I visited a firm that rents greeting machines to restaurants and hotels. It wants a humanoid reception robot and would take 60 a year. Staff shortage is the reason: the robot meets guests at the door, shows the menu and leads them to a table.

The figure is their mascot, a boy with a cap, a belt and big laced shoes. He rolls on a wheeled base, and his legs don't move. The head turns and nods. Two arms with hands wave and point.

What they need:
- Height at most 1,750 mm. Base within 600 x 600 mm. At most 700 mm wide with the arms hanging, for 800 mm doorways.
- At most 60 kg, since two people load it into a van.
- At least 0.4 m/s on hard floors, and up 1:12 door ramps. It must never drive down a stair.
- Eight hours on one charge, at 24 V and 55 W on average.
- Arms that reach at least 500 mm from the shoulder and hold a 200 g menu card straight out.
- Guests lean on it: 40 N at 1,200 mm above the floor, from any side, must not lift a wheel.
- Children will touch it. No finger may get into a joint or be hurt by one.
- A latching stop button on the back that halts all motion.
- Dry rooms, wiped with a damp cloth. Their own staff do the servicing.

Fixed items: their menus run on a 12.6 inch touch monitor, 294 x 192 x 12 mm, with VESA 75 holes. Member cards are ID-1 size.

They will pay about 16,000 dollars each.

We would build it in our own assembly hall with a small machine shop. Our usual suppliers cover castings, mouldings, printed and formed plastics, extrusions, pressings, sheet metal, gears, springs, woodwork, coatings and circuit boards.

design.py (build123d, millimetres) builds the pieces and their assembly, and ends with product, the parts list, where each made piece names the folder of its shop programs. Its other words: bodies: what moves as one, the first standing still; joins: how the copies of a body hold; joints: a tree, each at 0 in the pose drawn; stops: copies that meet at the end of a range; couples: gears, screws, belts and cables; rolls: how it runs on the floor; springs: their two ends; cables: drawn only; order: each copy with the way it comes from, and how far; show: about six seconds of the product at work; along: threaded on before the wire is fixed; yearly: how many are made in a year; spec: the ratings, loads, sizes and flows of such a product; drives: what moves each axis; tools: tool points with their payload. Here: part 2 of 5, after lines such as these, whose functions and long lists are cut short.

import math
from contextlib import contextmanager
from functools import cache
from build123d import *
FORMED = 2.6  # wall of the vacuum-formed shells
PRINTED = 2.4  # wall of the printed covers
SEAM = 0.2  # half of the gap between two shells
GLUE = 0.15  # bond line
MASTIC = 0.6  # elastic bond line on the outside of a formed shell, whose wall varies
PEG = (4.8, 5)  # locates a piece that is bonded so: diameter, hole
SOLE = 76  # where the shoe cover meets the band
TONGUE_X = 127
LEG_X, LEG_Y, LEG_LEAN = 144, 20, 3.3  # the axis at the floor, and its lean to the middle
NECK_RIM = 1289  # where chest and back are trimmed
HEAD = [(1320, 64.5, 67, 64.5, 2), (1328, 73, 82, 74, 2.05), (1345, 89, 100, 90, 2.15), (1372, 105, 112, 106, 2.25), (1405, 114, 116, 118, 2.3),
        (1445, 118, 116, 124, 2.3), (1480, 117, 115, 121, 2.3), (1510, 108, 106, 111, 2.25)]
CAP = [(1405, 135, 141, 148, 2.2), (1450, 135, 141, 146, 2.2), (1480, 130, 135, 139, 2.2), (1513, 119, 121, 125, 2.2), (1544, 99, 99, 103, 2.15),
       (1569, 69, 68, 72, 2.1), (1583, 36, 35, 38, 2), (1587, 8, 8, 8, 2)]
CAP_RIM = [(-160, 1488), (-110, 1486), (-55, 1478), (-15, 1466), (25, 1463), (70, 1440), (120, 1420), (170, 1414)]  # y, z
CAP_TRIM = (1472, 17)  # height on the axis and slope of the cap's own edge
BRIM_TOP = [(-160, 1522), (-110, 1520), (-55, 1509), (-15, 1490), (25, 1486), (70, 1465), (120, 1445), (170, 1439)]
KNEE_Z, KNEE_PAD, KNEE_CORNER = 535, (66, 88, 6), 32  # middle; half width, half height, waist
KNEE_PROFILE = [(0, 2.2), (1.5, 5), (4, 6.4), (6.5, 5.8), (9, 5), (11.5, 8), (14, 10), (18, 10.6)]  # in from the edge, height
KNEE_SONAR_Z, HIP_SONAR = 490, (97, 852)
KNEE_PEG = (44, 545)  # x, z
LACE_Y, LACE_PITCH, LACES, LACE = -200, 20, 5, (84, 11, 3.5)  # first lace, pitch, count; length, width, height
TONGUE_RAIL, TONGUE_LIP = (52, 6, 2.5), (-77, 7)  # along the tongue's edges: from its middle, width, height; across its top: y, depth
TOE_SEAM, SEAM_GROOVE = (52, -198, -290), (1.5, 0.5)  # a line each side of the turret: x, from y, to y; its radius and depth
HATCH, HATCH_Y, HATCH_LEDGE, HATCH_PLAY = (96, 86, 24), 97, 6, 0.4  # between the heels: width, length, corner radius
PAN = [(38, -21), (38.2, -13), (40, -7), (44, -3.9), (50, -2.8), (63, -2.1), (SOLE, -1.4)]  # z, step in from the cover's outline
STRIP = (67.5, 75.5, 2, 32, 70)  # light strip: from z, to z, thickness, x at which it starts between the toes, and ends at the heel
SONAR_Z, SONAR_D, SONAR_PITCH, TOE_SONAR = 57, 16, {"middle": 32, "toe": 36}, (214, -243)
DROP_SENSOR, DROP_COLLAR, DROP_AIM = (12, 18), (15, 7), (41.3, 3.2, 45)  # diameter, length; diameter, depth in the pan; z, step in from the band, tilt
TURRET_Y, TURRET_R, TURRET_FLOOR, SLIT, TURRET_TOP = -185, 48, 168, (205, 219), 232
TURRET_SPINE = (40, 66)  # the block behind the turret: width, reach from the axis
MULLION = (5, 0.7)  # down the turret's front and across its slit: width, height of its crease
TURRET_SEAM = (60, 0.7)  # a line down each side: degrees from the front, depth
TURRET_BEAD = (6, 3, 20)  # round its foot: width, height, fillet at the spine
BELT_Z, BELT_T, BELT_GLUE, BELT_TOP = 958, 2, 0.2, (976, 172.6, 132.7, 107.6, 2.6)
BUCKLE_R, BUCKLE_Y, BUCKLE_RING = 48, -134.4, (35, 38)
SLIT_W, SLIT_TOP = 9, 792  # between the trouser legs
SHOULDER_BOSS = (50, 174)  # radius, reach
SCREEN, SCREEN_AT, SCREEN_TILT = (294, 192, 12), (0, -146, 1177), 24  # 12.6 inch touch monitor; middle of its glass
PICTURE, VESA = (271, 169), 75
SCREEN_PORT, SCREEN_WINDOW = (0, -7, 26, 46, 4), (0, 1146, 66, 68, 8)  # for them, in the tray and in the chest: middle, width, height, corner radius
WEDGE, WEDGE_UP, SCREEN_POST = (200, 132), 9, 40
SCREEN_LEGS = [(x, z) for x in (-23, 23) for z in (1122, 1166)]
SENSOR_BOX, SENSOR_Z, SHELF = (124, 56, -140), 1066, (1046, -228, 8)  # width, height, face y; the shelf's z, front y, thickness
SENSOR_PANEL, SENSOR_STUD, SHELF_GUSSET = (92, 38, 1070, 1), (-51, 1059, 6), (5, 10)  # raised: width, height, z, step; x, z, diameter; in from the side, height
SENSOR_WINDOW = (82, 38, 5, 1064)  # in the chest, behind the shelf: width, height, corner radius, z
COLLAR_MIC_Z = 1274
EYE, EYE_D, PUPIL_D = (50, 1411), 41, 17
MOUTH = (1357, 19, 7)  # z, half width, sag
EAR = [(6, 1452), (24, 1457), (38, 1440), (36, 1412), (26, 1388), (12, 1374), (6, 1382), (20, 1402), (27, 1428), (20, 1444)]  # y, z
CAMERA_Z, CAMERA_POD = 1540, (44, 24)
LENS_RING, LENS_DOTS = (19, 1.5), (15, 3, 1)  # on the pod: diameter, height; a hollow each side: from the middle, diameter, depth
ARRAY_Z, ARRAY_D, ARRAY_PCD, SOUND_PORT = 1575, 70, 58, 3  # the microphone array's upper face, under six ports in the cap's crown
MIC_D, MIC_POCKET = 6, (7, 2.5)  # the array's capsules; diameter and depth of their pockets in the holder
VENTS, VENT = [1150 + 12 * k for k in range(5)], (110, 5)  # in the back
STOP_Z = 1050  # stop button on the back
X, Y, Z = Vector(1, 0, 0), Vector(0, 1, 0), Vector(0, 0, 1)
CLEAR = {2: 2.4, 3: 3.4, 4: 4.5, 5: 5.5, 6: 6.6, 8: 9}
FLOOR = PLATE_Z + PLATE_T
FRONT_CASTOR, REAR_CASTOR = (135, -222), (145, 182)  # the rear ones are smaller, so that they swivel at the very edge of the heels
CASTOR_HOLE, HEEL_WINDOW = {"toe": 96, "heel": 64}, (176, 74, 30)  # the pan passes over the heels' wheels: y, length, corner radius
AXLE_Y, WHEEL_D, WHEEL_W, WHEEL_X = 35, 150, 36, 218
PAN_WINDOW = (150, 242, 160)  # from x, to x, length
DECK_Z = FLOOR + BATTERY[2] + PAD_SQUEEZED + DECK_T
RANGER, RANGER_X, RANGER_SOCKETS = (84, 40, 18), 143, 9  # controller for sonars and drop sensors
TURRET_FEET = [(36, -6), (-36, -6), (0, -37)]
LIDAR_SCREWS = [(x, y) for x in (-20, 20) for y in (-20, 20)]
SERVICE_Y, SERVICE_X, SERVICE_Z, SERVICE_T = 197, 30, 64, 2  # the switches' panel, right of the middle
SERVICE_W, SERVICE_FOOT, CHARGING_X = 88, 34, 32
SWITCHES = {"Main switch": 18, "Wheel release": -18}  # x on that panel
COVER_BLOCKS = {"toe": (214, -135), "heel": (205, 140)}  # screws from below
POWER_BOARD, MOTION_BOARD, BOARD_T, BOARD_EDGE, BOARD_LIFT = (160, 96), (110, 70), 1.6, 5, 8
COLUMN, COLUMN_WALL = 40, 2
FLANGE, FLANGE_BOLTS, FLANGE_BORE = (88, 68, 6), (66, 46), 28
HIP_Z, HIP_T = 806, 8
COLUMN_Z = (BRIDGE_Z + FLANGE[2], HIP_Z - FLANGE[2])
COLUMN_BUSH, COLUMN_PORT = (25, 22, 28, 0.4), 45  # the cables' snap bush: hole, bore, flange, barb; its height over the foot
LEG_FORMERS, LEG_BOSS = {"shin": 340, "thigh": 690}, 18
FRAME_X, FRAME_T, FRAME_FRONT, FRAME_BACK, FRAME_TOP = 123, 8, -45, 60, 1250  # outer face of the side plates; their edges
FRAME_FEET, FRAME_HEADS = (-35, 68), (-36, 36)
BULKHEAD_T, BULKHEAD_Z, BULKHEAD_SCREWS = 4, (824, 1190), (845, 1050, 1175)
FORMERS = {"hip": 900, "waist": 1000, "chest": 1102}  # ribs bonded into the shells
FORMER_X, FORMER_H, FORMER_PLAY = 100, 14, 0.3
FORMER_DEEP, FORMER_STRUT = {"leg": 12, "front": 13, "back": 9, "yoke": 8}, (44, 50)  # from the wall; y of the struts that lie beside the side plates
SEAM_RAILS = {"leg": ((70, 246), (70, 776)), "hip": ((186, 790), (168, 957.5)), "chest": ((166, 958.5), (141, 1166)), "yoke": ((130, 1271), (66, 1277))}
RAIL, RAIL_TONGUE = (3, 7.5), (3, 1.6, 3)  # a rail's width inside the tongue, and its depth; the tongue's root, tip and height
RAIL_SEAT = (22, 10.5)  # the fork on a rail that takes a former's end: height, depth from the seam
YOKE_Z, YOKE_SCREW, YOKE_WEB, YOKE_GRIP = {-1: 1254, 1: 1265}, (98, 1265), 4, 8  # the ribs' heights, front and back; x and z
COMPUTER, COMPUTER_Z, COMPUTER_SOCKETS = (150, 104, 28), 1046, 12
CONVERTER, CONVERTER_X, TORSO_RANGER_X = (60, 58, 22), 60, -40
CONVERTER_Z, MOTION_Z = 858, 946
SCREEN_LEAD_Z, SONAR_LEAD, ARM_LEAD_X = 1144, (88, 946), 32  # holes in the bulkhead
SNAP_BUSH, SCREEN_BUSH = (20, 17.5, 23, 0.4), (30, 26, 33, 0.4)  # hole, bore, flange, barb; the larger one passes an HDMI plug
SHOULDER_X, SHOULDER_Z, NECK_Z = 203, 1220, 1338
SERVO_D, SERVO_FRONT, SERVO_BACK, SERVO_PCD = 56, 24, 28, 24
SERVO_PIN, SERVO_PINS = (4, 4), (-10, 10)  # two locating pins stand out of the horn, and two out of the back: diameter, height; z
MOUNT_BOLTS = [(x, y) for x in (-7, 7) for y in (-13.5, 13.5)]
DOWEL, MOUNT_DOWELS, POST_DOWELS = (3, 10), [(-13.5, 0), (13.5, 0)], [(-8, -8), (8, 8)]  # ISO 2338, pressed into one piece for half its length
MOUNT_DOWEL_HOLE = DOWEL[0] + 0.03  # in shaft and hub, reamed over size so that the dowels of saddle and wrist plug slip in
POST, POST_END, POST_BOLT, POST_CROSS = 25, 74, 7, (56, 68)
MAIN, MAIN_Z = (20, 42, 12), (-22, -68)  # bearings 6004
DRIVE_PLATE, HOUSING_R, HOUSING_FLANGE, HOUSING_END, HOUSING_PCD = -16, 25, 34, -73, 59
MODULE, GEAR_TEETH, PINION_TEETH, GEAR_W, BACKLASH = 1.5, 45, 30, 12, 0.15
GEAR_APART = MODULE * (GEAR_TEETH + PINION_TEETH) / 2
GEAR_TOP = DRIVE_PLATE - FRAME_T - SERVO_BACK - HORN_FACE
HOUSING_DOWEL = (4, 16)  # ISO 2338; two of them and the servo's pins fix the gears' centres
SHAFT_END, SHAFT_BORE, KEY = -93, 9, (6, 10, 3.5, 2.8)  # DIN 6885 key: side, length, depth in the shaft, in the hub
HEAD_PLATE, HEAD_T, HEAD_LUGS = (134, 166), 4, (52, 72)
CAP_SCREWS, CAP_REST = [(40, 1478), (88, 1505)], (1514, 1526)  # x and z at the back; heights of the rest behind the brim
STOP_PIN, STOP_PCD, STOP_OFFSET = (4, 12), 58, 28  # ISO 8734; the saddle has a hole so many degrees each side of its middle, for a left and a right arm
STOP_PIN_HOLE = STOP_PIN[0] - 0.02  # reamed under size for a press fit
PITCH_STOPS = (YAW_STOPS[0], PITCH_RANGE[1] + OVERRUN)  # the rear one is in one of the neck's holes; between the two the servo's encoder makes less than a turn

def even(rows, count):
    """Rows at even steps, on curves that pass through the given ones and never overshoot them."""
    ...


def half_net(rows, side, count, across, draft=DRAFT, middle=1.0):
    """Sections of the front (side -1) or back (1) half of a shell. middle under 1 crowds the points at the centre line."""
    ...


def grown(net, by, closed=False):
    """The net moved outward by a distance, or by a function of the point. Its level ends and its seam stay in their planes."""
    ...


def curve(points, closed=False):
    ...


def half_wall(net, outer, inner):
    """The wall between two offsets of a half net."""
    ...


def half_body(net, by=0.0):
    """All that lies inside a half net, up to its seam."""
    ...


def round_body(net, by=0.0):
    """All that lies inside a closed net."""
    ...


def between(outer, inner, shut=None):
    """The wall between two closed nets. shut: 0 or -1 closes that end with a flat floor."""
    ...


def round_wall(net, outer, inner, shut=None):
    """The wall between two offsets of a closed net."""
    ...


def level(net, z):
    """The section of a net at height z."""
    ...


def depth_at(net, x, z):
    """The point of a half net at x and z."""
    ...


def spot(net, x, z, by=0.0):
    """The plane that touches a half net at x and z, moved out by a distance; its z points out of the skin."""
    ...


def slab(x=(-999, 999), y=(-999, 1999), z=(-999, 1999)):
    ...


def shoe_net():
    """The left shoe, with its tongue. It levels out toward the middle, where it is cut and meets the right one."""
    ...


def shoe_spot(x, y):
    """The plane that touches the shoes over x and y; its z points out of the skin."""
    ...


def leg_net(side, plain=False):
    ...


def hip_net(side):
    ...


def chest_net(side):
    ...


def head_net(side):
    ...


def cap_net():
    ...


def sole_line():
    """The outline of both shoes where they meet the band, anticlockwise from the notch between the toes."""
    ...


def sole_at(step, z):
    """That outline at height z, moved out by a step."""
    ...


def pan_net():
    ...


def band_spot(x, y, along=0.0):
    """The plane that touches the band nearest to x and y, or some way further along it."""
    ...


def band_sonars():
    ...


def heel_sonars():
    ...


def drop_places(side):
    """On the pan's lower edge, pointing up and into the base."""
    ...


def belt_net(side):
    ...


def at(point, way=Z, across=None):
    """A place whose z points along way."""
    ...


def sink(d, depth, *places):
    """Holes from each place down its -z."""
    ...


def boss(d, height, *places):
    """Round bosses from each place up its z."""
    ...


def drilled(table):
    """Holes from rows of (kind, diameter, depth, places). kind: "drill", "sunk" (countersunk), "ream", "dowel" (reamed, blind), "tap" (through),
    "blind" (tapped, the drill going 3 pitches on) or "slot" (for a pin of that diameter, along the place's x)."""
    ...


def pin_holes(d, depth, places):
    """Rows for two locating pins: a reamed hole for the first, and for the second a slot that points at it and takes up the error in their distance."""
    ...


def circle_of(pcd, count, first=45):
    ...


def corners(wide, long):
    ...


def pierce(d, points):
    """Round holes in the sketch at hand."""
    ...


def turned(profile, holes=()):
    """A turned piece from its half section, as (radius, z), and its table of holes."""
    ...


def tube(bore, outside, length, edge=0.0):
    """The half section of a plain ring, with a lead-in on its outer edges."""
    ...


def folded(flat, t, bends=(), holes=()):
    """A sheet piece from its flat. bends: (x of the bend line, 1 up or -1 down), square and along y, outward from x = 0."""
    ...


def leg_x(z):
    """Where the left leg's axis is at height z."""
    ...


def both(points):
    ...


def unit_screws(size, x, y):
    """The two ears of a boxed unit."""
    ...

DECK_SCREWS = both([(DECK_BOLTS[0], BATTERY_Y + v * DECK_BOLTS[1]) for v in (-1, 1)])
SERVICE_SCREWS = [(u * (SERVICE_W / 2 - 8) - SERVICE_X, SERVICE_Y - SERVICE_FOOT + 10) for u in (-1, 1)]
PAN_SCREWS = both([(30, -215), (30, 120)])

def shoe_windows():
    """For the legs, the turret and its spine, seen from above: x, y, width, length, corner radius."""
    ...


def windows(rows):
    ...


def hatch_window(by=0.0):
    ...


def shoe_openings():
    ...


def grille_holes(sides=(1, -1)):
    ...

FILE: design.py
def toe_seam():
    """The way of the ball cutter's centre along the left seam."""
    (x, start, end), (r, deep) = TOE_SEAM, SEAM_GROOVE
    return [shoe_spot(x, start + (end - start) * (1.6 * t - 0.6 * t * t)).offset(r - deep).origin for t in (k / 20 for k in range(21))]


def make_shoe_cover():
    with BuildPart() as cover:
        add(round_wall(shoe_net(), 0, -FORMED) & slab(x=(0, 999), z=(SOLE + SEAM, 999)))
        extrude(Pos(0, 0, SOLE) * shoe_openings(), 200, mode=Mode.SUBTRACT)
        drilled(grille_holes([1]))
        seam = Edge.make_spline(toe_seam())
        add(Solid.sweep(Face(Wire.make_circle(SEAM_GROOVE[0], Plane(seam @ 0, z_dir=seam % 0))), seam), mode=Mode.SUBTRACT)
        mirror(about=Plane.YZ)
    return cover.part


HATCH_SCREWS = [(0, HATCH_Y + v * (HATCH[1] / 2 - 8)) for v in (-1, 1)]


def hatch_screws(down):
    return [shoe_spot(x, y).offset(-down).location for x, y in HATCH_SCREWS]


def shoe_patch(outline, outer, inner):
    """What lies over an outline of the wall between two offsets of the left shoe."""
    return round_wall(shoe_net(), outer, inner) & (extrude(Pos(0, 0, DECK_Z) * outline, 150, mode=Mode.PRIVATE) & slab(x=(0, 999)))


def make_service_hatch():
    """Lies flush in the shoe cover, over the fuses and the battery's plug."""
    with BuildPart() as hatch:
        add(shoe_patch(windows([hatch_window(-HATCH_PLAY)]), 0, -FORMED - GLUE))
        mirror(about=Plane.YZ)
        sink(CLEAR[4], 8, *hatch_screws(-2))
        sink(8.4, 4.3, *hatch_screws(-4))
    return hatch.part


def hatch_ledge():
    with BuildSketch() as ledge:
        add(windows([hatch_window(HATCH_LEDGE)]))
        add(windows([hatch_window(-HATCH_LEDGE)]), mode=Mode.SUBTRACT)
        with Locations(*HATCH_SCREWS):
            Circle(8)
    return ledge.sketch


def make_hatch_frame():
    """Bonded under the shoe cover."""
    top = FORMED + GLUE
    with BuildPart() as frame:
        add(shoe_patch(hatch_ledge(), -top, -top - 3))
        boss(10, 7, *hatch_screws(top + 8.5))
        sink(5, 12, *hatch_screws(0))  # inserts M4
        split(bisect_by=Plane.YZ)
        mirror(about=Plane.YZ)
    return frame.part


@cache
def make_left_laces():
    """The laces, on a frame that runs up the tongue's edges and across its top."""
    (long, wide, high), (out, rail, proud), (top, lip) = LACE, TONGUE_RAIL, TONGUE_LIP
    middle = LACE_Y + LACE_PITCH * (LACES - 1) / 2
    with BuildSketch() as rungs:
        with Locations((TONGUE_X, middle)):
            with GridLocations(0, LACE_PITCH, 1, LACES):
                SlotOverall(long, wide)
    with BuildSketch() as frame:
        with Locations((TONGUE_X, (LACE_Y + top) / 2)):
            RectangleRounded(2 * out + rail, top - LACE_Y, 2.5)
        with Locations((TONGUE_X, (LACE_Y + top) / 2 - lip)):
            Rectangle(2 * out - rail, top - LACE_Y, mode=Mode.SUBTRACT)
        with Locations((TONGUE_X, middle)):
            with GridLocations(2 * out - 4 * rail, LACE_PITCH, 2, LACES):
                Rectangle(4 * rail, 4)
    with BuildPart() as laces:
        add(shoe_patch(frame.sketch, proud, GLUE + 0.1))
        add(shoe_patch(rungs.sketch, high, GLUE))
    return laces.part


def make_right_laces():
    return mirror(make_left_laces(), Plane.YZ)


@cache
def cover_block(name):
    """Stands on the base plate, is bonded to the cover's wall and takes a screw from below."""
    x, y = COVER_BLOCKS[name]
    with BuildPart() as block:
        add(slab((x - 8, x + 70), (y - 12, y + 12), (SOLE + 3, SOLE + 27)))
        add(round_body(shoe_net()[:9], -FORMED - GLUE), mode=Mode.INTERSECT)
        boss(15, SOLE + 10 - FLOOR, Pos(x, y, FLOOR))
        sink(5, 9, at((x, y, FLOOR), -Z))
    return block.part


def make_left_toe_block():
    return cover_block("toe")


def make_right_toe_block():
    return mirror(cover_block("toe"), Plane.YZ)


def make_left_heel_block():
    return cover_block("heel")


def make_right_heel_block():
    return mirror(cover_block("heel"), Plane.YZ)


def pan_windows():
    inner, outer, long = PAN_WINDOW
    (toe, heel), (middle, *size) = CASTOR_HOLE.values(), HEEL_WINDOW
    castors = [(x, y, toe, toe, toe / 2) for x, y in both([FRONT_CASTOR])] + [(x, middle, heel, *size) for x, _ in both([REAR_CASTOR])]
    return castors + [(x, y, outer - inner, long, 8) for x, y in both([((inner + outer) / 2, AXLE_Y)])]


def strip_lead(side):
    """Where a light strip's lead passes the band."""
    return band_spot(side * (STRIP[4] + 20), 220).location * Pos(0, STRIP[0] + 2.5 - SONAR_Z, 0)


def charging_place():
    """On the outside of the band, square to its draft."""
    return band_spot(CHARGING_X, 212).location * Pos(0, 2, 0.1) * Rot(3, 0, 0)


def pan_holes():
    below = lambda points: [at((x, y, PAN[0][0] - 1), -Z) for x, y in points]
    return [("drill", CLEAR[4], 5, below(PAN_SCREWS + both(COVER_BLOCKS.values()))),
            ("drill", 8, 5, below(DECK_SCREWS + SERVICE_SCREWS)),  # room for the screws' tips
            ("drill", DROP_SENSOR[0], DROP_COLLAR[1] + 2, [p * Rot(180, 0, 0) * Pos(0, 0, 1) for side in (1, -1) for p in drop_places(side)]),
            ("drill", SONAR_D, 8, [p.offset(2).location for p in band_sonars() + heel_sonars()]), ("drill", 16.5, 8, [charging_place() * Pos(0, 0, 2)]),
            ("drill", 26, 22, [at((x - SERVICE_X, 220, SONAR_Z + 1), Y) for x in SWITCHES.values()]),  # a finger reaches each switch
            ("drill", 4, 8, [strip_lead(side) * Pos(0, 0, 2) for side in (-1, 1)])]


def make_bumper_pan():
    with BuildPart() as pan:
        add(round_wall(pan_net(), 0, -FORMED, shut=0))
        extrude(Pos(0, 0, PAN[0][0] - 1) * windows(pan_windows()), 10, mode=Mode.SUBTRACT)
        drilled(pan_holes())
    return pan.part


@cache
def make_left_light_strip():
    low, high, thick, toe, heel = STRIP
    step = PAN[-1][1] + GLUE
    with BuildPart() as strip:
        with BuildSketch(Plane.XY.offset(low)):
            with BuildLine():
                keep = [k for k, p in enumerate(sole_line()) if p.X > (toe if p.Y < 0 else heel)]
                sides = [[(line[k].X, line[k].Y) for k in keep] for line in (sole_at(step, 0), sole_at(step + thick, 0))]
                for points in sides:
                    Spline(*points)
                for end in (0, -1):
                    Line(sides[0][end], sides[1][end])
            make_face()
        extrude(amount=high - low)
    return strip.part


def make_right_light_strip():
    return mirror(make_left_light_strip(), Plane.YZ)


TURRET_SCREWS, TURRET_GRIP = [(x, TURRET_SPINE[1] - 10) for x in (-13, 13)], 5.5


def turret_plan():
    with BuildSketch() as plan:
        Circle(TURRET_R)
        with Locations((0, TURRET_SPINE[1] / 2)):
            RectangleRounded(*TURRET_SPINE, 6)
    return plan.sketch


def make_lidar_turret():
    """From the deck up."""
    floor, rim, top = (z - DECK_Z for z in (TURRET_FLOOR, *SLIT))
    with BuildPart() as turret:
        extrude(turret_plan(), top)
        sink(2 * TURRET_R + 0.2, top - rim, Pos(0, 0, top))  # the lidar looks out here
        with BuildSketch():
            wide, crease = MULLION
            Polygon((0, -TURRET_R - crease), (wide / 2, 0.1 - TURRET_R), (wide / 2, PRINTED - TURRET_R), (-wide / 2, PRINTED - TURRET_R), (-wide / 2, 0.1 - TURRET_R), align=None)
        extrude(amount=top)
        sink(2 * TURRET_SEAM[1], rim, *(Rot(0, 0, u * TURRET_SEAM[0]) * Pos(0, -TURRET_R, rim) for u in (-1, 1)))
        sink(2 * (TURRET_R - PRINTED), rim - floor, Pos(0, 0, rim))
        sink(2 * (TURRET_R - PRINTED), floor - 3, Pos(0, 0, floor - 3))
        boss(11, floor - 3, *(Pos(x, y, 0) for x, y in TURRET_FEET))
        sink(2.3, 10, *(at((x, y, 0), -Z) for x, y in TURRET_FEET))
        sink(CLEAR[3], 3, *(Pos(x, y, floor) for x, y in LIDAR_SCREWS))
        sink(CLEAR[3], top, *(Pos(x, y, top) for x, y in TURRET_SCREWS))
        sink(7, top, *(Pos(x, y, top - TURRET_GRIP) for x, y in TURRET_SCREWS))
        add([slab((-7, 7), (34, 58), (-1, floor + 18)), slab((-7, 7), (34, 99), (-1, 18))], mode=Mode.SUBTRACT)  # way for its lead
    return turret.part


def make_turret_bead():
    """Bonded on the shoe cover, round the turret's foot."""
    wide, high, blend = TURRET_BEAD
    openings = shoe_windows()[1:]
    with BuildSketch() as ring:
        add(windows([(x, y, across + 2 * wide, long + 2 * wide, r + wide) for x, y, across, long, r in openings]))
        fillet(ring.vertices().filter_by_position(Axis.Y, TURRET_Y + TURRET_R / 2, TURRET_Y + TURRET_R + wide), blend)
        add(windows(openings), mode=Mode.SUBTRACT)
    with BuildPart() as bead:
        add(shoe_patch(ring.sketch, high, GLUE))
        mirror(about=Plane.YZ)
    return bead.part


def make_turret_cap():
    with BuildPart() as cap:
        extrude(turret_plan(), TURRET_TOP - SLIT[1])
        fillet(cap.edges().group_by(Axis.Z)[-1], 4)
        sink(2 * (TURRET_R - PRINTED), 9, at((0, 0, 0), -Z))
        sink(2.3, 9.5, *(at((x, y, 0), -Z) for x, y in TURRET_SCREWS))
    return cap.part


# ---------------------------------------------------------------- legs
COLUMN_L = (COLUMN_Z[1] - COLUMN_Z[0]) / math.cos(math.radians(LEG_LEAN))
COLUMN_FOOT = COLUMN_Z[0] / math.cos(math.radians(LEG_LEAN))  # along the leg's axis
COLUMN_SLEEVE = (6, 8)  # takes the squeeze of the formers' screw
COLUMN_HOLES = [("drill", COLUMN_SLEEVE[1] + 0.1, COLUMN, [at((0, COLUMN / 2, z - COLUMN_FOOT), Y) for z in LEG_FORMERS.values()]),
                ("drill", COLUMN_BUSH[0], COLUMN_WALL + 1, [at((-COLUMN / 2, 0, COLUMN_PORT), -X)])]


def make_leg_column():
    with BuildPart() as column:
        with BuildSketch(Plane.XY.offset(-5)):
            RectangleRounded(COLUMN, COLUMN, 2 * COLUMN_WALL)
            RectangleRounded(COLUMN - 2 * COLUMN_WALL, COLUMN - 2 * COLUMN_WALL, COLUMN_WALL, mode=Mode.SUBTRACT)
        extrude(amount=COLUMN_L + 10)
        add(Rot(0, LEG_LEAN, 0) * slab(z=(0, COLUMN_Z[1] - COLUMN_Z[0])), mode=Mode.INTERSECT)  # both ends are mitred level
        drilled(COLUMN_HOLES)
    return column.part


def make_column_sleeve():
    return turned(tube(*COLUMN_SLEEVE, COLUMN))


def column_flange_flat():
    with BuildSketch() as flat:
        RectangleRounded(*FLANGE[:2], 11)
        pierce(CLEAR[8], corners(*FLANGE_BOLTS))
        pierce(FLANGE_BORE, [(0, 0)])
    return flat.sketch


def make_column_flange():
    return folded(column_flange_flat(), FLANGE[2])


def knee_pegs():
    return [at(depth_at(leg_net(-1, True), x, z), -Y) for x, z in both([KNEE_PEG])]


def leg_holes(side):
    if side < 0:
        return [("drill", SONAR_D + 1, 8, [spot(leg_net(side, True), 0, KNEE_SONAR_Z, 2).location]), ("drill", PEG[1], 10, [p * Pos(0, 0, 3) for p in knee_pegs()])]
    return [("drill", 10, 8, [at((0, spot(leg_net(side, True), 0, z).origin.Y + 2, z), Y) for z in LEG_FORMERS.values()])]


def formed_half(net, side, holes=(), outer=0, inner=-FORMED):
    with BuildPart() as shell:
        add(half_wall(net, outer, inner) & slab(y=sorted((side * SEAM, side * 999))))
        drilled(holes)
    return shell.part


def make_leg_front():
    return formed_half(leg_net(-1), -1, leg_holes(-1))


def make_leg_back():
    return formed_half(leg_net(1), 1, leg_holes(1))


@cache
def shell_inside(skin, side):
    return half_body(skin(side), -FORMED - GLUE)


def along_seam(name, outline):
    """A bar along a shell's left seam. The outline's x points out of the shell, and its y to the back."""
    start, end = (Vector(x, 0, z) for x, z in SEAM_RAILS[name])
    with BuildPart() as bar:
        with BuildSketch(Plane(start, x_dir=Y.cross(end - start), z_dir=end - start)):
            Polygon(*outline, align=None)
        extrude(amount=(end - start).length, dir=end - start)
    return bar.part


def rail_blank(name, side):
    wide, deep = RAIL
    return along_seam(name, [(-wide, side * 2 * SEAM), (20, side * 2 * SEAM), (20, side * deep), (-wide, side * deep)])


def rail_wedge(name, side, play=0.0):
    """A tongue that points to the front (side -1) or the back; with play, its groove."""
    root, tip, high = RAIL_TONGUE
    flank = [(root / 2 + play, -side), (root / 2 + play, 0), (tip / 2 + play, side * (high + play))]
    return along_seam(name, flank + [(-x, y) for x, y in flank[::-1]])


def seam_rail(skin, name, formers, tongue):
    """Bonded into a back half, flush with its trimmed edges, and turned about into the front one. The tongues wedge into the grooves: they draw
    both edges into line, and neither can give way without the other. The forks place the formers."""
    (x, low), (top_x, top), (high, deep), notch = *SEAM_RAILS[name], RAIL_SEAT, FORMER_H / 2 + GLUE
    with BuildPart() as rail:
        add(rail_blank(name, 1))
        for z in formers:
            inside = x + (top_x - x) * (z - low) / (top - low)
            add(slab((inside, inside + 19), (RAIL[1], deep), (z - high / 2, z + high / 2)))
            add(slab(y=(RAIL[1], deep), z=(z - notch, z + notch)), mode=Mode.SUBTRACT)
        add(shell_inside(skin, 1), mode=Mode.INTERSECT)
        if tongue:
            add(rail_wedge(name, -1))
            mirror(about=Plane.YZ, mode=Mode.REPLACE)
        else:
            add(rail_wedge(name, 1, FORMER_PLAY), mode=Mode.SUBTRACT)
    return rail.part


def make_leg_tongue_rail():
    return seam_rail(leg_net, "leg", LEG_FORMERS.values(), True)


def make_leg_groove_rail():
    return seam_rail(leg_net, "leg", LEG_FORMERS.values(), False)


def rib(net, z, deep, reach=250):
    """The blank of a level rib: all that lies outside a line so deep inside a half shell."""
    line = [(p.X, p.Y) for p in level(grown(net, -FORMED - deep), z)]
    (first, _), (last, _), out = line[0], line[-1], 2 * line[len(line) // 2][1]
    with BuildPart() as blank:
        with BuildSketch(Plane.XY.offset(z)):
            with BuildLine():
                Spline(*line)
                Polyline(line[0], (2 * first, 0), (2 * first, out), (2 * last, out), (2 * last, 0), line[-1])
            make_face()
            Rectangle(2 * reach, 2 * abs(out), mode=Mode.INTERSECT)
        extrude(amount=FORMER_H / 2, both=True)
    return blank.part


def fitted(skin, side, start, *blanks):
    """What lies of these blanks inside a half shell, from some way behind its seam."""
    with BuildPart() as frame:
        add(blanks)
        add(slab(y=sorted((side * start, side * 999))), mode=Mode.INTERSECT)
        add(shell_inside(skin, side), mode=Mode.INTERSECT)
    return frame.part


def leg_former(side, name):
    """Bonded into a leg shell from rail to rail. One screw from behind draws both formers against the column."""
    net, z = leg_net(side, True), LEG_FORMERS[name]
    reach = abs(spot(net, 0, z).origin.Y) - FORMED - 5
    with BuildPart() as former:
        add(fitted(leg_net, side, RAIL[1] + GLUE, rib(net, z, FORMER_DEEP["leg"])))
        boss(LEG_BOSS, reach - COLUMN / 2, at((0, side * COLUMN / 2, z), Y * side))
        if side < 0:
            sink(6, 8, at((0, -COLUMN / 2, z), Y))  # insert M5
            sink(CLEAR[5], 14, at((0, -COLUMN / 2, z), Y))
        else:
            sink(CLEAR[5], 99, at((0, COLUMN / 2, z), -Y))
            sink(9.4, 99, at((0, COLUMN / 2 + 12, z), -Y))
    return former.part


def make_front_shin_former():
    return leg_former(-1, "shin")


def make_back_shin_former():
    return leg_former(1, "shin")


def make_front_thigh_former():
    return leg_former(-1, "thigh")


def make_back_thigh_former():
    return leg_former(1, "thigh")


def make_knee_pad():
    """Level sections of a waisted cushion with a double rim."""
    wide, high, waist = KNEE_PAD
    net, rims = leg_net(-1, True), [inward for inward, _ in KNEE_PROFILE]

    def rise(inward):
        (a, p), (b, q) = next((pair for pair in zip(KNEE_PROFILE, KNEE_PROFILE[1:]) if inward <= pair[1][0]), [KNEE_PROFILE[-1], (999, KNEE_PROFILE[-1][1])])
        return p + (q - p) * (inward - a) / (b - a)

    def across(half):
        xs = [half - d for d in rims] + [(half - rims[-1]) * t for t in (0.8, 0.5)]
        return xs + [0] + [-x for x in xs[::-1]]

    def section(v):
        up, corner = high - abs(v), KNEE_CORNER * (1 - math.sqrt(1 - min(max(1 - (high - abs(v) + 0.5) / KNEE_CORNER, 0), 1) ** 2))
        half = wide - waist * math.exp(-(1.9 * v / high + 0.25) ** 2) - 1.5 * (1 - v / high) - corner
        inward = lambda x: max(KNEE_CORNER - math.hypot(max(KNEE_CORNER - up, 0), max(KNEE_CORNER + abs(x) - half - corner, 0)), 0)
        top, low = ([depth_at(net, x, KNEE_Z + v) - Y * lift(x) for x in across(half)] for lift in (lambda x: rise(inward(x)), lambda x: MASTIC))
        face, back = (Edge.make_spline(points, parameters=across(wide)[::-1]) for points in (top, low[::-1]))
        return Wire([face, Edge.make_line(top[-1], low[-1]), back, Edge.make_line(low[0], top[0])])
    heights = [high - d for d in sorted((*rims, 0.6, 2.7, 22, 27, 33, 42, 54, 70))]
    with BuildPart() as pad:
        add(Solid.make_loft([section(v) for v in [-v for v in heights] + [0] + heights[::-1]]))
        add(slab(z=(KNEE_Z - high + 0.7, KNEE_Z + high - 0.7)), mode=Mode.INTERSECT)
        hollow = slab((-39, 39), z=(KNEE_SONAR_Z + 17, KNEE_Z + high - 20))
        add(half_body(net, KNEE_PROFILE[-1][1] - PRINTED) & hollow, mode=Mode.SUBTRACT)
        boss(PEG[0], 11, *(p * Pos(0, 0, -6) for p in knee_pegs()))
        seat = spot(net, 0, KNEE_SONAR_Z, KNEE_PROFILE[-1][1] + 2).location
        sink(SONAR_D + 0.2, 20, seat)
        sink(SONAR_D + 10, 4, seat)
    return pad.part

# ---------------------------------------------------------------- torso frame
FRAME_MID = FRAME_X - FRAME_T / 2
HIP_BOLTS = both([(leg_x(COLUMN_Z[1]) + x, LEG_Y + y) for x, y in corners(*FLANGE_BOLTS)])
FOOT_SCREWS, TOP_SCREWS = (both([(FRAME_MID, y) for y in row]) for row in (FRAME_FEET, FRAME_HEADS))
HIP_PLATE_HOLES = [(kind, d, HIP_T, [at((x, y, HIP_T)) for x, y in points]) for kind, d, points in (("tap", 8, HIP_BOLTS), ("drill", CLEAR[4], FOOT_SCREWS))]


def hip_plate_flat():
    half = [(144, FRAME_FRONT), (144, 62), (132, 77), (85, 77), (45, 52)]
    with BuildSketch() as flat:
        Polygon(*half, *((-x, y) for x, y in half[::-1]), align=None)
        fillet(flat.vertices(), 6)
        pierce(FLANGE_BORE, both([(leg_x(COLUMN_Z[1]), LEG_Y)]))
        RectangleRounded(76, 56, 12, mode=Mode.SUBTRACT)
    return flat.sketch


def make_hip_plate():
    return folded(hip_plate_flat(), HIP_T, holes=HIP_PLATE_HOLES)


def drive_seat(axis):
    """In the sketch at hand: the opening for a drive's housing."""
    pierce(2 * HOUSING_R + 0.3, [axis])


def drive_holes(axis, servo):
    """For the screws of housing and servo, whose sockets look along servo's x."""
    return [("tap", 4, FRAME_T, [axis * Pos(u, v, FRAME_T) for u, v in circle_of(HOUSING_PCD, 4)]),
            ("drill", CLEAR[4], FRAME_T, [servo * Pos(u, v, FRAME_T) for u, v in circle_of(SERVO_PCD, 4)])]


def drive_pins(axis, servo):
    """For the housing's dowels and the servo's pins. They fix the gears' centres, and are cut in one set-up."""
    return [*pin_holes(HOUSING_DOWEL[0], FRAME_T, [axis * Pos(u, v, FRAME_T) for u, v in circle_of(HOUSING_PCD, 2, 0)]),
            *pin_holes(SERVO_PIN[0], FRAME_T, [servo * Pos(z, 0, FRAME_T) for z in SERVO_PINS])]


# A side plate in its own frame: x is the robot's y, y is the robot's z
SHOULDER_SEAT, NECK_SEAT = (Pos(0, SHOULDER_Z), Pos(0, SHOULDER_Z - GEAR_APART) * Rot(0, 0, -90)), (Pos(0, 0), Pos(0, GEAR_APART))
SIDE_PLATE_PINS, TOP_PLATE_PINS = drive_pins(*SHOULDER_SEAT), drive_pins(*NECK_SEAT)
SIDE_PLATE_HOLES = [*drive_holes(*SHOULDER_SEAT), ("blind", 4, 11, [
    *(at((y, HIP_Z + HIP_T, FRAME_T / 2), -Y) for y in FRAME_FEET), *(at((y, FRAME_TOP, FRAME_T / 2), Y) for y in FRAME_HEADS),
    *(at((FRAME_FRONT, z, FRAME_T / 2), -X) for z in BULKHEAD_SCREWS), *(at((FRAME_BACK, z, FRAME_T / 2), X) for z in FORMERS.values())])]


def side_plate_flat():
    foot = HIP_Z + HIP_T
    with BuildSketch() as flat:
        Polygon((FRAME_FRONT, foot), (76, foot), (76, foot + 25), (FRAME_BACK, foot + 60), (FRAME_BACK, 1120), (-FRAME_FRONT, 1180),
                (-FRAME_FRONT, FRAME_TOP), (FRAME_FRONT, FRAME_TOP), align=None)
        with Locations(*(((FRAME_FRONT + FRAME_BACK) / 2, z) for z in (880, 970, 1060))):
            RectangleRounded(62, 72, 14, mode=Mode.SUBTRACT)
        drive_seat(SHOULDER_SEAT[0])
    return flat.sketch


def make_side_plate():
    return folded(side_plate_flat(), FRAME_T, holes=SIDE_PLATE_PINS + SIDE_PLATE_HOLES)


TOP_PLATE_HOLES = [*drive_holes(*NECK_SEAT), ("drill", CLEAR[4], FRAME_T, [at((x, y, FRAME_T)) for x, y in TOP_SCREWS])]


def top_plate_flat():
    ear = FRAME_X + 4  # past the screws, but not at the housings' flanges
    half = [(ear, FRAME_FRONT), (ear, -27), (FRAME_X, -23), (FRAME_X, 23), (ear, 27), (ear, -FRAME_FRONT), (90, -FRAME_FRONT), (24, 74)]
    with BuildSketch() as flat:
        Polygon(*half, *((-x, y) for x, y in half[::-1]), align=None)
        fillet(flat.vertices(), 3)
        drive_seat(NECK_SEAT[0])
        with Locations(*both([(74, 0)])):  # the shoulders' gears reach into these
            RectangleRounded(56, 54, 10, mode=Mode.SUBTRACT)
    return flat.sketch


def make_top_plate():
    return folded(top_plate_flat(), FRAME_T, holes=TOP_PLATE_PINS + TOP_PLATE_HOLES)


# The bulkhead in its own frame: x as the robot's, y is the robot's z, z points forward
UNIT_SCREWS, TORSO_RANGER_SCREWS = unit_screws(COMPUTER, 0, COMPUTER_Z) + unit_screws(CONVERTER, CONVERTER_X, CONVERTER_Z), unit_screws(RANGER, TORSO_RANGER_X, CONVERTER_Z)
MOTION_POSTS = [(x, MOTION_Z + z) for x, z in corners(*(v - 2 * BOARD_EDGE for v in MOTION_BOARD))]
LEAD_HOLES = both([SONAR_LEAD, (ARM_LEAD_X, SHOULDER_Z)])  # the arms' leads rise in front of the bulkhead, clear of the gears
BULKHEAD_HOLES = [("tap", d, BULKHEAD_T, [at((x, z, BULKHEAD_T)) for x, z in points]) for d, points in ((4, UNIT_SCREWS), (3, MOTION_POSTS + TORSO_RANGER_SCREWS))]


def bulkhead_flat():
    with BuildSketch() as flat:
        with Locations((0, sum(BULKHEAD_Z) / 2)):
            RectangleRounded(2 * FRAME_X + 8, BULKHEAD_Z[1] - BULKHEAD_Z[0], 6)
        with Locations((0, BULKHEAD_Z[1])):
            RectangleRounded(2 * (ARM_LEAD_X + SNAP_BUSH[0]), 2 * (SHOULDER_Z + SNAP_BUSH[0] - BULKHEAD_Z[1]), 12)
        pierce(CLEAR[4], both([(FRAME_MID, z) for z in BULKHEAD_SCREWS] + [(FORMER_X, z) for z in FORMERS.values()]) + SCREEN_LEGS)
        pierce(SNAP_BUSH[0], LEAD_HOLES)
        pierce(SCREEN_BUSH[0], [(0, SCREEN_LEAD_Z)])
    return flat.sketch


def make_bulkhead():
    return folded(bulkhead_flat(), BULKHEAD_T, holes=BULKHEAD_HOLES)


# ---------------------------------------------------------------- torso shells
BULKHEAD_FACE = FRAME_FRONT - BULKHEAD_T


def torso_skin(z):
    return hip_net if z <= BELT_Z else chest_net


def torso_former(side, name):
    """Bonded into a shell from rail to rail. A front one takes screws through the bulkhead; a back one is screwed to the side plates."""
    z = FORMERS[name]
    net, x = torso_skin(z)(side), FORMER_X if side < 0 else FRAME_MID
    foot = BULKHEAD_FACE if side < 0 else FRAME_BACK
    reach = abs(spot(net, x + FORMER_H / 2, z).origin.Y - foot) - FORMED - 4.5
    posts = [at((u * x, foot, z), Y * side) for u in (-1, 1)]
    struts = [slab(sorted((u * (FRAME_X + FORMER_PLAY), u * 200)), FORMER_STRUT, (z - FORMER_H / 2, z + FORMER_H / 2)) for u in (-1, 1) if side > 0]
    with BuildPart() as former:
        add(fitted(torso_skin(z), side, RAIL[1] + GLUE, rib(net, z, FORMER_DEEP["front" if side < 0 else "back"]), *struts))
        boss(FORMER_H - 0.6, reach, *posts)
        if side < 0:
            sink(5, 10, *(p * Rot(180, 0, 0) for p in posts))  # inserts M4
        else:
            sink(CLEAR[4], 99, *(p * Rot(180, 0, 0) for p in posts))
            sink(8, 99, *(p * Pos(0, 0, 8) * Rot(180, 0, 0) for p in posts))
    return former.part


def make_front_hip_former():
    return torso_former(-1, "hip")


def make_back_hip_former():
    return torso_former(1, "hip")


def make_front_waist_former():
    return torso_former(-1, "waist")


def make_back_waist_former():
    return torso_former(1, "waist")


def make_front_chest_former():
    return torso_former(-1, "chest")


def make_back_chest_former():
    return torso_former(1, "chest")


def make_hip_tongue_rail():
    return seam_rail(hip_net, "hip", [FORMERS["hip"]], True)


def make_hip_groove_rail():
    return seam_rail(hip_net, "hip", [FORMERS["hip"]], False)


def make_chest_tongue_rail():
    return seam_rail(chest_net, "chest", [FORMERS["waist"], FORMERS["chest"]], True)


def make_chest_groove_rail():
    return seam_rail(chest_net, "chest", [FORMERS["waist"], FORMERS["chest"]], False)


def yoke_screws(y):
    return [at((x, y, z), Y) for x, z in both([YOKE_SCREW])]


def yoke_former(side):
    """Bonded under the shoulders. Two screws from behind draw the halves together over the top plate, whose edges lie between their heels."""
    x, z = YOKE_SCREW
    net, edge = chest_net(side), side * (FORMER_PLAY / 2 - FRAME_FRONT)
    reach = abs(spot(net, x, z).origin.Y) - FORMED - 8
    webs = [slab((u * x - YOKE_WEB / 2, u * x + YOKE_WEB / 2), z=(z - 6, z + 30)) for u in (-1, 1)]
    heels = [slab((u * x - 6, u * x + 6), sorted((edge, side * 99)), (FRAME_TOP, z)) for u in (-1, 1)]
    rail, wedge = rail_blank("yoke", side), rail_wedge("yoke", 1, FORMER_PLAY if side > 0 else 0)
    with BuildPart() as former:
        add(fitted(chest_net, side, 2 * SEAM, rib(net, YOKE_Z[side], FORMER_DEEP["yoke"], x + 10), rail, rail.mirror(Plane.YZ), *webs, *heels))
        add([wedge, wedge.mirror(Plane.YZ)], mode=Mode.SUBTRACT if side > 0 else Mode.ADD)
        boss(FORMER_H - 0.6, reach, *(at(p.position, Y * side) for p in yoke_screws(0)))
        if side < 0:
            sink(5, 10, *yoke_screws(0))  # inserts M4
        else:
            sink(CLEAR[4], YOKE_GRIP, *yoke_screws(YOKE_GRIP))
            sink(8, 99, *yoke_screws(YOKE_GRIP + 99))
    return former.part


def make_front_yoke_former():
    return yoke_former(-1)


def make_back_yoke_former():
    return yoke_former(1)


def through_skin(side, points, proud=7):
    """Places for holes along y through a torso shell."""
    return [at((x, spot(torso_skin(z)(side), x, z).origin.Y + side * proud, z), Y * side) for x, z in points]


def hip_holes(side):
    if side < 0:
        return [("drill", SONAR_D, 8, [spot(hip_net(side), x, z, 2).location for x, z in both([HIP_SONAR])])]
    return [("drill", 9, 18, through_skin(side, both([(FRAME_MID, FORMERS["hip"])])))]


def hip_shell(side):
    with BuildPart() as shell:
        add(formed_half(hip_net(side), side, hip_holes(side)))
        with BuildSketch(Plane.XZ):
            with Locations((0, SLIT_TOP - 30)):
                SlotOverall(60, SLIT_W, rotation=90)
        extrude(amount=150, both=True, mode=Mode.SUBTRACT)
    return shell.part


def make_hip_front():
    return hip_shell(-1)


def make_hip_back():
    return hip_shell(1)


def chest_holes(side):
    if side < 0:
        return [("drill", 14, 14, [spot(chest_net(side), 0, COLLAR_MIC_Z, 4).location])]
    return [("drill", 9, 20, through_skin(side, both([(FRAME_MID, FORMERS[name]) for name in ("waist", "chest")] + [YOKE_SCREW]))),
            ("drill", 22.5, 14, through_skin(side, [(0, STOP_Z)]))]


def chest_windows():
    """For the screen's legs and plugs and for the card reader, seen from the front: x, z, width, height, corner radius."""
    wide, high, r, z = SENSOR_WINDOW
    return [SCREEN_WINDOW, (0, z, wide, high, r)]


def shoulder_barrel(radius, reach):
    return Solid.make_cylinder(radius, 2 * reach, Plane((-reach, 0, SHOULDER_Z), x_dir=Z, z_dir=X))


def chest_shell(side):
    radius, reach = SHOULDER_BOSS
    with BuildPart() as shell:
        add(half_wall(chest_net(side), 0, -FORMED))
        add(shoulder_barrel(radius, reach) - half_body(chest_net(side), -FORMED / 2) & slab(y=sorted((side * SEAM, side * 99))))
        add(shoulder_barrel(radius - FORMED, reach + 1), mode=Mode.SUBTRACT)
        add(slab(y=sorted((side * SEAM * 2, side * 999)), z=(0, NECK_RIM)), mode=Mode.INTERSECT)
        drilled(chest_holes(side))
        if side > 0:
            with BuildSketch(Plane.XZ):
                with Locations(*((0, z) for z in VENTS)):
                    SlotOverall(*VENT)
            extrude(amount=-150, mode=Mode.SUBTRACT)
        else:
            extrude(Plane.XZ * windows(chest_windows()), 150, mode=Mode.SUBTRACT)
    return shell.part


def make_chest():
    return chest_shell(-1)


def make_back():
    return chest_shell(1)


def belt_half(side):
    return formed_half(belt_net(side), side, (), BELT_GLUE + BELT_T, BELT_GLUE)


def make_belt_front():
    return belt_half(-1)


def make_belt_back():
    return belt_half(1)


BUCKLE_PLACE = at((0, BUCKLE_Y, BELT_Z), -Y, X)


def make_buckle():
    inner, outer = BUCKLE_RING
    with BuildPart() as buckle:
        with BuildSketch(Plane.XZ):
            with BuildLine():
                Polyline((0, 16), (0, 0), (BUCKLE_R, 0), (BUCKLE_R, 6))
                RadiusArc((BUCKLE_R, 6), (outer + 3, 13), -7)
                Polyline((outer + 3, 13), (outer + 0.1, 13), (outer + 0.1, 10), (inner - 0.1, 10), (inner - 0.1, 13))
                TangentArc((0, 16), (inner - 0.1, 13), tangent=(1, 0))
            make_face()
        revolve(axis=Axis.Z)
        add(BUCKLE_PLACE.inverse() * half_body(belt_net(-1), BELT_GLUE + BELT_T + GLUE), mode=Mode.SUBTRACT)
    return buckle.part


def buckle_ring_flat():
    with BuildSketch() as flat:
        Circle(BUCKLE_RING[1])
        pierce(2 * BUCKLE_RING[0], [(0, 0)])
    return flat.sketch


def make_buckle_ring():
    return folded(buckle_ring_flat(), 3)


SCREEN_PLACE = Pos(SCREEN_AT) * Rot(90 - SCREEN_TILT, 0, 0)  # x to the right, y up the glass, z out of it


@cache
def chest_outside():
    return half_body(chest_net(-1), GLUE)


def make_screen_housing():
    """A tray for the monitor, a wedge that meets the chest, and four legs that pass through it to the bulkhead's standoffs."""
    wide, high, thick = SCREEN
    back, local = -thick - 3, SCREEN_PLACE.inverse()
    with BuildPart() as housing:
        with BuildSketch(Plane.XY.offset(back)):
            RectangleRounded(wide + 6, high + 6, 11)
        extrude(amount=-back - 1)
        chamfer(housing.edges().group_by(Axis.Z)[0], 2)
        with BuildSketch(Plane.XY.offset(-thick)):
            RectangleRounded(wide + 1.6, high + 1.6, 8.8)
        extrude(amount=thick, mode=Mode.SUBTRACT)
        with BuildSketch(Plane.XY.offset(back)):
            with Locations((0, WEDGE_UP)):
                RectangleRounded(*WEDGE, 22)
                RectangleRounded(*(v - 2 * PRINTED for v in WEDGE), 22 - PRINTED, mode=Mode.SUBTRACT)
        extrude(amount=-62)
        add(local * chest_outside(), mode=Mode.SUBTRACT)
        for x, z in SCREEN_LEGS:
            foot = local * at((x, BULKHEAD_FACE - SCREEN_POST, z), -Y)
            add(foot * Solid.make_cylinder(7, 90) & slab(z=(-199, back + 1)))
            sink(5, 10, foot * Rot(180, 0, 0))  # inserts M4
        sink(CLEAR[4], 3, *(Pos(x, y, -thick) for x, y in corners(VESA, VESA)))  # VESA 75
        extrude(Pos(0, 0, back) * windows([SCREEN_PORT]), 3, mode=Mode.SUBTRACT)
    return housing.part


DEPTH_CAMERA, DEPTH_CAMERA_Z, CARD_SLOT = (84, 18, 8), 1073, (84, 5, 1055)
CARD_Z = CARD_SLOT[2] + CARD_SLOT[1] / 2
READER, READER_Y, READER_SLEEVE = (70, 64, 12), -133, 34  # for ID-1 cards: width, depth, height; its face; the length of its sleeve
USB_PORT = (16, 10)  # passes a USB-C plug


def make_sensor_shelf():
    """Under the screen: the depth camera's seat, a slot with the card reader's sleeve behind it, and a shelf."""
    wide, high, face = SENSOR_BOX
    (z, front, thick), (rim, rise) = SHELF, SHELF_GUSSET
    with BuildPart() as shelf:
        with BuildSketch(Plane.XZ.offset(110)):
            with Locations((0, SENSOR_Z)):
                RectangleRounded(wide, high, 6)
        extrude(amount=-face - 110)
        with BuildSketch(Plane.XY.offset(z - thick)):
            with Locations((0, (front + face + 4) / 2)):
                RectangleRounded(wide - 4, face + 4 - front, 4)
        extrude(amount=thick + 3)
        with BuildSketch(Plane.YZ):  # the side rims rise toward the chest
            Polygon((front + 5, z + 3), (face, z + 3), (face, z + rise), align=None)
        extrude(amount=wide / 2 - 2, both=True)
        add(slab((rim - wide / 2, wide / 2 - rim), (front + 3, face), (z, z + rise)), mode=Mode.SUBTRACT)
        with BuildSketch(Plane.XZ.offset(-face)):
            with Locations((0, SENSOR_PANEL[2])):
                RectangleRounded(*SENSOR_PANEL[:2], 2)
            with Locations(SENSOR_STUD[:2]):
                Circle(SENSOR_STUD[2] / 2)
        extrude(amount=SENSOR_PANEL[3])
        add(chest_outside(), mode=Mode.SUBTRACT)
        long, tall, deep = (v + 0.4 for v in DEPTH_CAMERA)
        add(slab((-long / 2, long / 2), (face - 1, face + 6), (DEPTH_CAMERA_Z - tall / 2, DEPTH_CAMERA_Z + tall / 2)), mode=Mode.SUBTRACT)
        with BuildSketch(Plane.XZ.offset(-READER_Y)):
            with Locations((0, CARD_Z)):
                Rectangle(READER[0] + 2 * PRINTED + 0.4, READER[2] + 2 * PRINTED + 0.4)
        extrude(amount=-READER_SLEEVE)
        with BuildSketch(Plane.XZ.offset(-READER_Y)):
            with Locations((0, CARD_Z)):
                Rectangle(READER[0] + 0.4, READER[2] + 0.4)
        extrude(amount=-READER_SLEEVE, mode=Mode.SUBTRACT)
        with BuildSketch(Plane.XY.offset(CARD_Z)):  # the slot narrows to the reader's mouth
            mouth, throat = CARD_SLOT[0] / 2, READER[0] / 2 - 6
            Polygon((-mouth, face - 1), (mouth, face - 1), (mouth, face + 1), (throat, READER_Y), (-throat, READER_Y), (-mouth, face + 1), align=None)
        extrude(amount=CARD_SLOT[1] / 2, both=True, mode=Mode.SUBTRACT)
        with BuildSketch(Plane.XZ.offset(-face)):
            with Locations((0, DEPTH_CAMERA_Z)):
                RectangleRounded(*USB_PORT, 3)
        extrude(amount=-30, mode=Mode.SUBTRACT)
    return shelf.part


# ---------------------------------------------------------------- head
HEAD_PLATE_Z = NECK_Z + POST_END
HEAD_SCREWS = corners(*(2 * v for v in HEAD_LUGS))
ARRAY_SCREWS, ARRAY_PORTS = circle_of(ARRAY_PCD, 3, 90), circle_of(ARRAY_PCD, 6, 0)
HEAD_PLATE_HOLES = [(kind, d, HEAD_T, [at((x, y, HEAD_T)) for x, y in points]) for kind, d, points in (("tap", 4, HEAD_SCREWS), ("ream", DOWEL[0], POST_DOWELS))]


def head_plate_flat():
    with BuildSketch() as flat:
        RectangleRounded(*HEAD_PLATE, 16)
        pierce(CLEAR[4], [(u * POST_BOLT, 0) for u in (-1, 1)])
        with Locations((0, 56), (0, -56)):
            RectangleRounded(66, 34, 10, mode=Mode.SUBTRACT)
        with Locations((48, 0), (-48, 0)):
            RectangleRounded(22, 96, 10, mode=Mode.SUBTRACT)
    return flat.sketch


def make_head_plate():
    return folded(head_plate_flat(), HEAD_T, holes=HEAD_PLATE_HOLES)


def eye_places():
    return [spot(head_net(-1), x, z, -4.5).location for x, z in both([EYE])]


def head_lugs(side):
    """Two lugs that lie on the head plate."""
    x, y = HEAD_LUGS
    z = HEAD_PLATE_Z + HEAD_T
    lugs = [slab((u * x - 8, u * x + 8), sorted((side * (y - 8), side * 140)), (z, z + 7)) for u in (-1, 1)]
    return Compound(lugs) & half_body(head_net(side), -PRINTED / 2), [Pos(u * x, side * y, z + 7) for u in (-1, 1)]


def cap_rest():
    """A fin on the brow, on which the cap's front lies."""
    low, high = (spot(half_net(CAP, -1, 26, 21, 0), 0, z, -FORMED - 0.3).origin for z in CAP_REST)
    roots = [spot(head_net(-1), 0, HEAD[-1][0] - down, -PRINTED / 2).origin for down in (3, 20)]
    with BuildSketch(Plane.YZ) as fin:
        Polygon(*((p.Y, p.Z) for p in (low, high, *roots)), align=None)
    return extrude(fin.sketch, 4, both=True, mode=Mode.PRIVATE)


def make_face_shell():
    z, wide, sag = MOUTH
    lugs, screws = head_lugs(-1)
    with BuildPart() as face:
        add(half_wall(head_net(-1), 0, -PRINTED))
        add(lugs)
        add(cap_rest())
        sink(CLEAR[4], 7, *screws)
        boss(EYE_D + 4, 4.4, *(p * Pos(0, 0, -3) for p in eye_places()))
        sink(EYE_D + 0.3, 10, *(p * Pos(0, 0, 10) for p in eye_places()))
        sink(6, 9, *eye_places())
        smile = Edge.make_spline([spot(head_net(-1), wide * t, z + sag * t * t, 0.7).origin for t in (-1, -0.5, 0, 0.5, 1)])
        add(Solid.sweep(Face(Wire.make_circle(1.6, Plane(smile @ 0, z_dir=smile % 0))), smile), mode=Mode.SUBTRACT)
    return face.part


CAP_PLACE = Pos(0, 0, CAP_TRIM[0]) * Rot(-CAP_TRIM[1], 0, 0)  # the cap is trimmed in this plane, which the brim hides


def cap_screw_places():
    return [spot(half_net(CAP, 1, 26, 21, 0), x, z).location for x, z in both(CAP_SCREWS)]


def make_skull():
    lugs, screws = head_lugs(1)
    with BuildPart() as skull:
        add(half_wall(head_net(1), 0, -PRINTED))
        add(lugs)
        sink(CLEAR[4], 7, *screws)
        boss(9, 19, *(p * Pos(0, 0, -FORMED - GLUE - 19) for p in cap_screw_places()))
        sink(2.3, 15, *cap_screw_places())
    return skull.part


def camera_place():
    return at((0, min(p.Y for p in level(cap_net(), CAMERA_Z)) - 7, CAMERA_Z), -Y, X)


def cap_holes():
    local = CAP_PLACE.inverse()
    return [("drill", CLEAR[3], 6, [local * p * Pos(0, 0, 1) for p in cap_screw_places()]), ("drill", 17, 24, [local * camera_place()]),
            ("drill", SOUND_PORT, 8, [local * Pos(x, y, CAP[-1][0]) for x, y in ARRAY_PORTS])]


def make_cap():
    with BuildPart() as cap:
        add(CAP_PLACE.inverse() * round_wall(cap_net(), 0, -FORMED, shut=-1))
        add(slab(z=(0, 999)), mode=Mode.INTERSECT)
        drilled(cap_holes())
    return cap.part


def make_array_holder():
    """Bonded under the cap's crown. A ring of silicone on its pocket's floor seals each microphone to a short duct of its own."""
    with BuildPart() as holder:
        boss(ARRAY_D, 12, Pos(0, 0, ARRAY_Z))
        add(round_body(cap_net()[14:], -FORMED - GLUE), mode=Mode.INTERSECT)
        sink(*MIC_POCKET, *(at((x, y, ARRAY_Z), -Z) for x, y in ARRAY_PORTS))
        sink(SOUND_PORT, 12, *(at((x, y, ARRAY_Z), -Z) for x, y in ARRAY_PORTS))
        sink(1.7, 12, *(at((x, y, ARRAY_Z), -Z) for x, y in ARRAY_SCREWS))
        sink(36, 12, at((0, 0, ARRAY_Z), -Z))  # room for the processor
    return holder.part


def make_camera_bezel():
    with BuildPart() as bezel:
        with BuildSketch():
            SlotOverall(*CAMERA_POD)
        extrude(amount=-26)
        fillet(bezel.edges().group_by(Axis.Z)[-1], 2)
        boss(*LENS_RING, Pos(0, 0, 0))
        add(camera_place().inverse() * round_body(cap_net()[8:], MASTIC), mode=Mode.SUBTRACT)
        boss(16.8, 20, Pos(0, 0, -21))  # spigot
        sink(*LENS_DOTS[1:], *(Pos(u * LENS_DOTS[0], 0, 0) for u in (-1, 1)))
        sink(14.1, 30, Pos(0, 0, LENS_RING[1]))
    return bezel.part


def brim_rows(by):
    """Lines round the cap, from the brim's lower edge to its upper one."""
    lines = [curve(row, True) for row in grown(cap_net(), by, True)[:16]]
    columns = [[line @ (k / 72) for line in lines] for k in range(72)]

    def row(share):
        line = even([(y, low - 1 + share * (high - low + 1)) for (y, low), (_, high) in zip(CAP_RIM, BRIM_TOP)], 40)
        over = lambda p: p.Z - next(z + (w - z) * (p.Y - y) / (v - y) for (y, z), (v, w) in zip(line, line[1:]) if p.Y <= v)
        steps = [next((a, b) for a, b in zip(column, column[1:]) if over(b) >= 0) for column in columns]
        return [a + (b - a) * (over(a) / (over(a) - over(b))) for a, b in steps]
    return [row(k / 4) for k in range(5)]


def make_brim():
    with BuildPart() as brim:
        add(CAP_PLACE.inverse() * between(brim_rows(GLUE + PRINTED + 0.7), brim_rows(GLUE + 0.1)))
    return brim.part


@cache
def make_left_ear():
    with BuildPart() as ear:
        with BuildSketch(Plane.YZ.offset(90)):
            with BuildLine():
                Spline(*EAR, periodic=True)
            make_face()
        extrude(amount=50)
        add(half_wall(head_net(1), 7, GLUE), mode=Mode.INTERSECT)
    return ear.part


def make_right_ear():
    return mirror(make_left_ear(), Plane.YZ)


EYE_RIM, EYE_CROWN, EYE_DOME = 3.5, 6.5, 55


def make_eye():
    with BuildPart() as eye:
        with BuildSketch(Plane.XZ):
            with BuildLine():
                Polyline((PUPIL_D / 2 + 0.1, EYE_CROWN), (PUPIL_D / 2 + 0.1, 4), (3.1, 4), (3.1, 0), (EYE_D / 2, 0), (EYE_D / 2, EYE_RIM))
                RadiusArc((EYE_D / 2, EYE_RIM), (PUPIL_D / 2 + 0.1, EYE_CROWN), -EYE_DOME)
            make_face()
        revolve(axis=Axis.Z)
    return eye.part


EYE_STUD = [(0, -5), (2.6, -5), (2.95, -4.4), (2.95, 4), (PUPIL_D / 2, 4), (PUPIL_D / 2, EYE_CROWN), (PUPIL_D / 2 - 3, EYE_CROWN + 0.6), (0, EYE_CROWN + 0.6)]


def make_eye_stud():
    return turned(EYE_STUD)


# ---------------------------------------------------------------- shoulder and neck drives
CIRCLIP_IN, CIRCLIP_OUT = (44.5, 1.75, 1.85), (19, 1.2, 1.3)  # DIN 472 42 and DIN 471 20: groove, thickness, groove's width
BORE_R, JOURNAL_R, GEAR_FOOT = MAIN[1] / 2, MAIN[0] / 2, GEAR_TOP - GEAR_W
HOUSING = [(18.5, -8), (HOUSING_FLANGE - 0.5, -8), (HOUSING_FLANGE, -8.5), (HOUSING_FLANGE, DRIVE_PLATE), (HOUSING_R, DRIVE_PLATE), (HOUSING_R, HOUSING_END + 0.8),
           (HOUSING_R - 0.8, HOUSING_END), (BORE_R + 0.6, HOUSING_END), (BORE_R, HOUSING_END + 0.6), (BORE_R, MAIN_Z[1] - CIRCLIP_IN[2]), (CIRCLIP_IN[0] / 2, MAIN_Z[1] - CIRCLIP_IN[2]),
           (CIRCLIP_IN[0] / 2, MAIN_Z[1]), (BORE_R, MAIN_Z[1]), (BORE_R, MAIN_Z[0] + MAIN[2]), (18.5, MAIN_Z[0] + MAIN[2])]
PINS_TOUCH = 2 * math.degrees(math.asin(STOP_PIN[0] / STOP_PCD))  # degrees between two stop pins that meet


def saddle_stop(side, pitch=0):
    """Where the saddle's pin stands on its flange, on a left (1) or right (-1) arm."""
    return circle_of(STOP_PCD, 1, side * (STOP_OFFSET - pitch) - 90)[0]


HOUSING_STOPS = {side: [saddle_stop(side, PITCH_STOPS[0] - PINS_TOUCH), saddle_stop(side, PITCH_STOPS[1] + PINS_TOUCH)] for side in (1, -1)}  # rear, overhead
HOUSING_HOLES = [("drill", CLEAR[4], 8, [at((x, y, -8)) for x, y in circle_of(HOUSING_PCD, 4)]),
                 ("ream", HOUSING_DOWEL[0], 8, [at((x, y, -8)) for x, y in circle_of(HOUSING_PCD, 2, 90)]),
                 ("ream", STOP_PIN_HOLE, 8, [at((x, y, -8)) for points in HOUSING_STOPS.values() for x, y in points])]


def make_bearing_housing():
    return turned(HOUSING, HOUSING_HOLES)


SHAFT_MOUTH = 1.5  # both ends of the bore are flared for the cable
SHAFT_SHOULDER = 11.8  # radius; it bears on the inner ring and clears the dowels
SHAFT = [(SHAFT_BORE / 2 + SHAFT_MOUTH, 0), (19.5, 0), (20, -0.5), (20, -6), (SHAFT_SHOULDER, -6), (SHAFT_SHOULDER, MAIN_Z[0] + MAIN[2]), (JOURNAL_R, MAIN_Z[0] + MAIN[2]), (JOURNAL_R, GEAR_FOOT),
         (CIRCLIP_OUT[0] / 2, GEAR_FOOT), (CIRCLIP_OUT[0] / 2, GEAR_FOOT - CIRCLIP_OUT[2]), (JOURNAL_R, GEAR_FOOT - CIRCLIP_OUT[2]), (JOURNAL_R, SHAFT_END + 0.6),
         (JOURNAL_R - 0.6, SHAFT_END), (SHAFT_BORE / 2 + SHAFT_MOUTH, SHAFT_END), (SHAFT_BORE / 2, SHAFT_END + SHAFT_MOUTH), (SHAFT_BORE / 2, -SHAFT_MOUTH)]
SHAFT_HOLES = [("tap", 3, 6, [at((x, y, 0)) for x, y in MOUNT_BOLTS]), ("ream", MOUNT_DOWEL_HOLE, 6, [at((x, y, 0)) for x, y in MOUNT_DOWELS])]
KEY_PLACE = at((JOURNAL_R - KEY[2], 0, GEAR_TOP - GEAR_W / 2 + 0.5), X, Z)
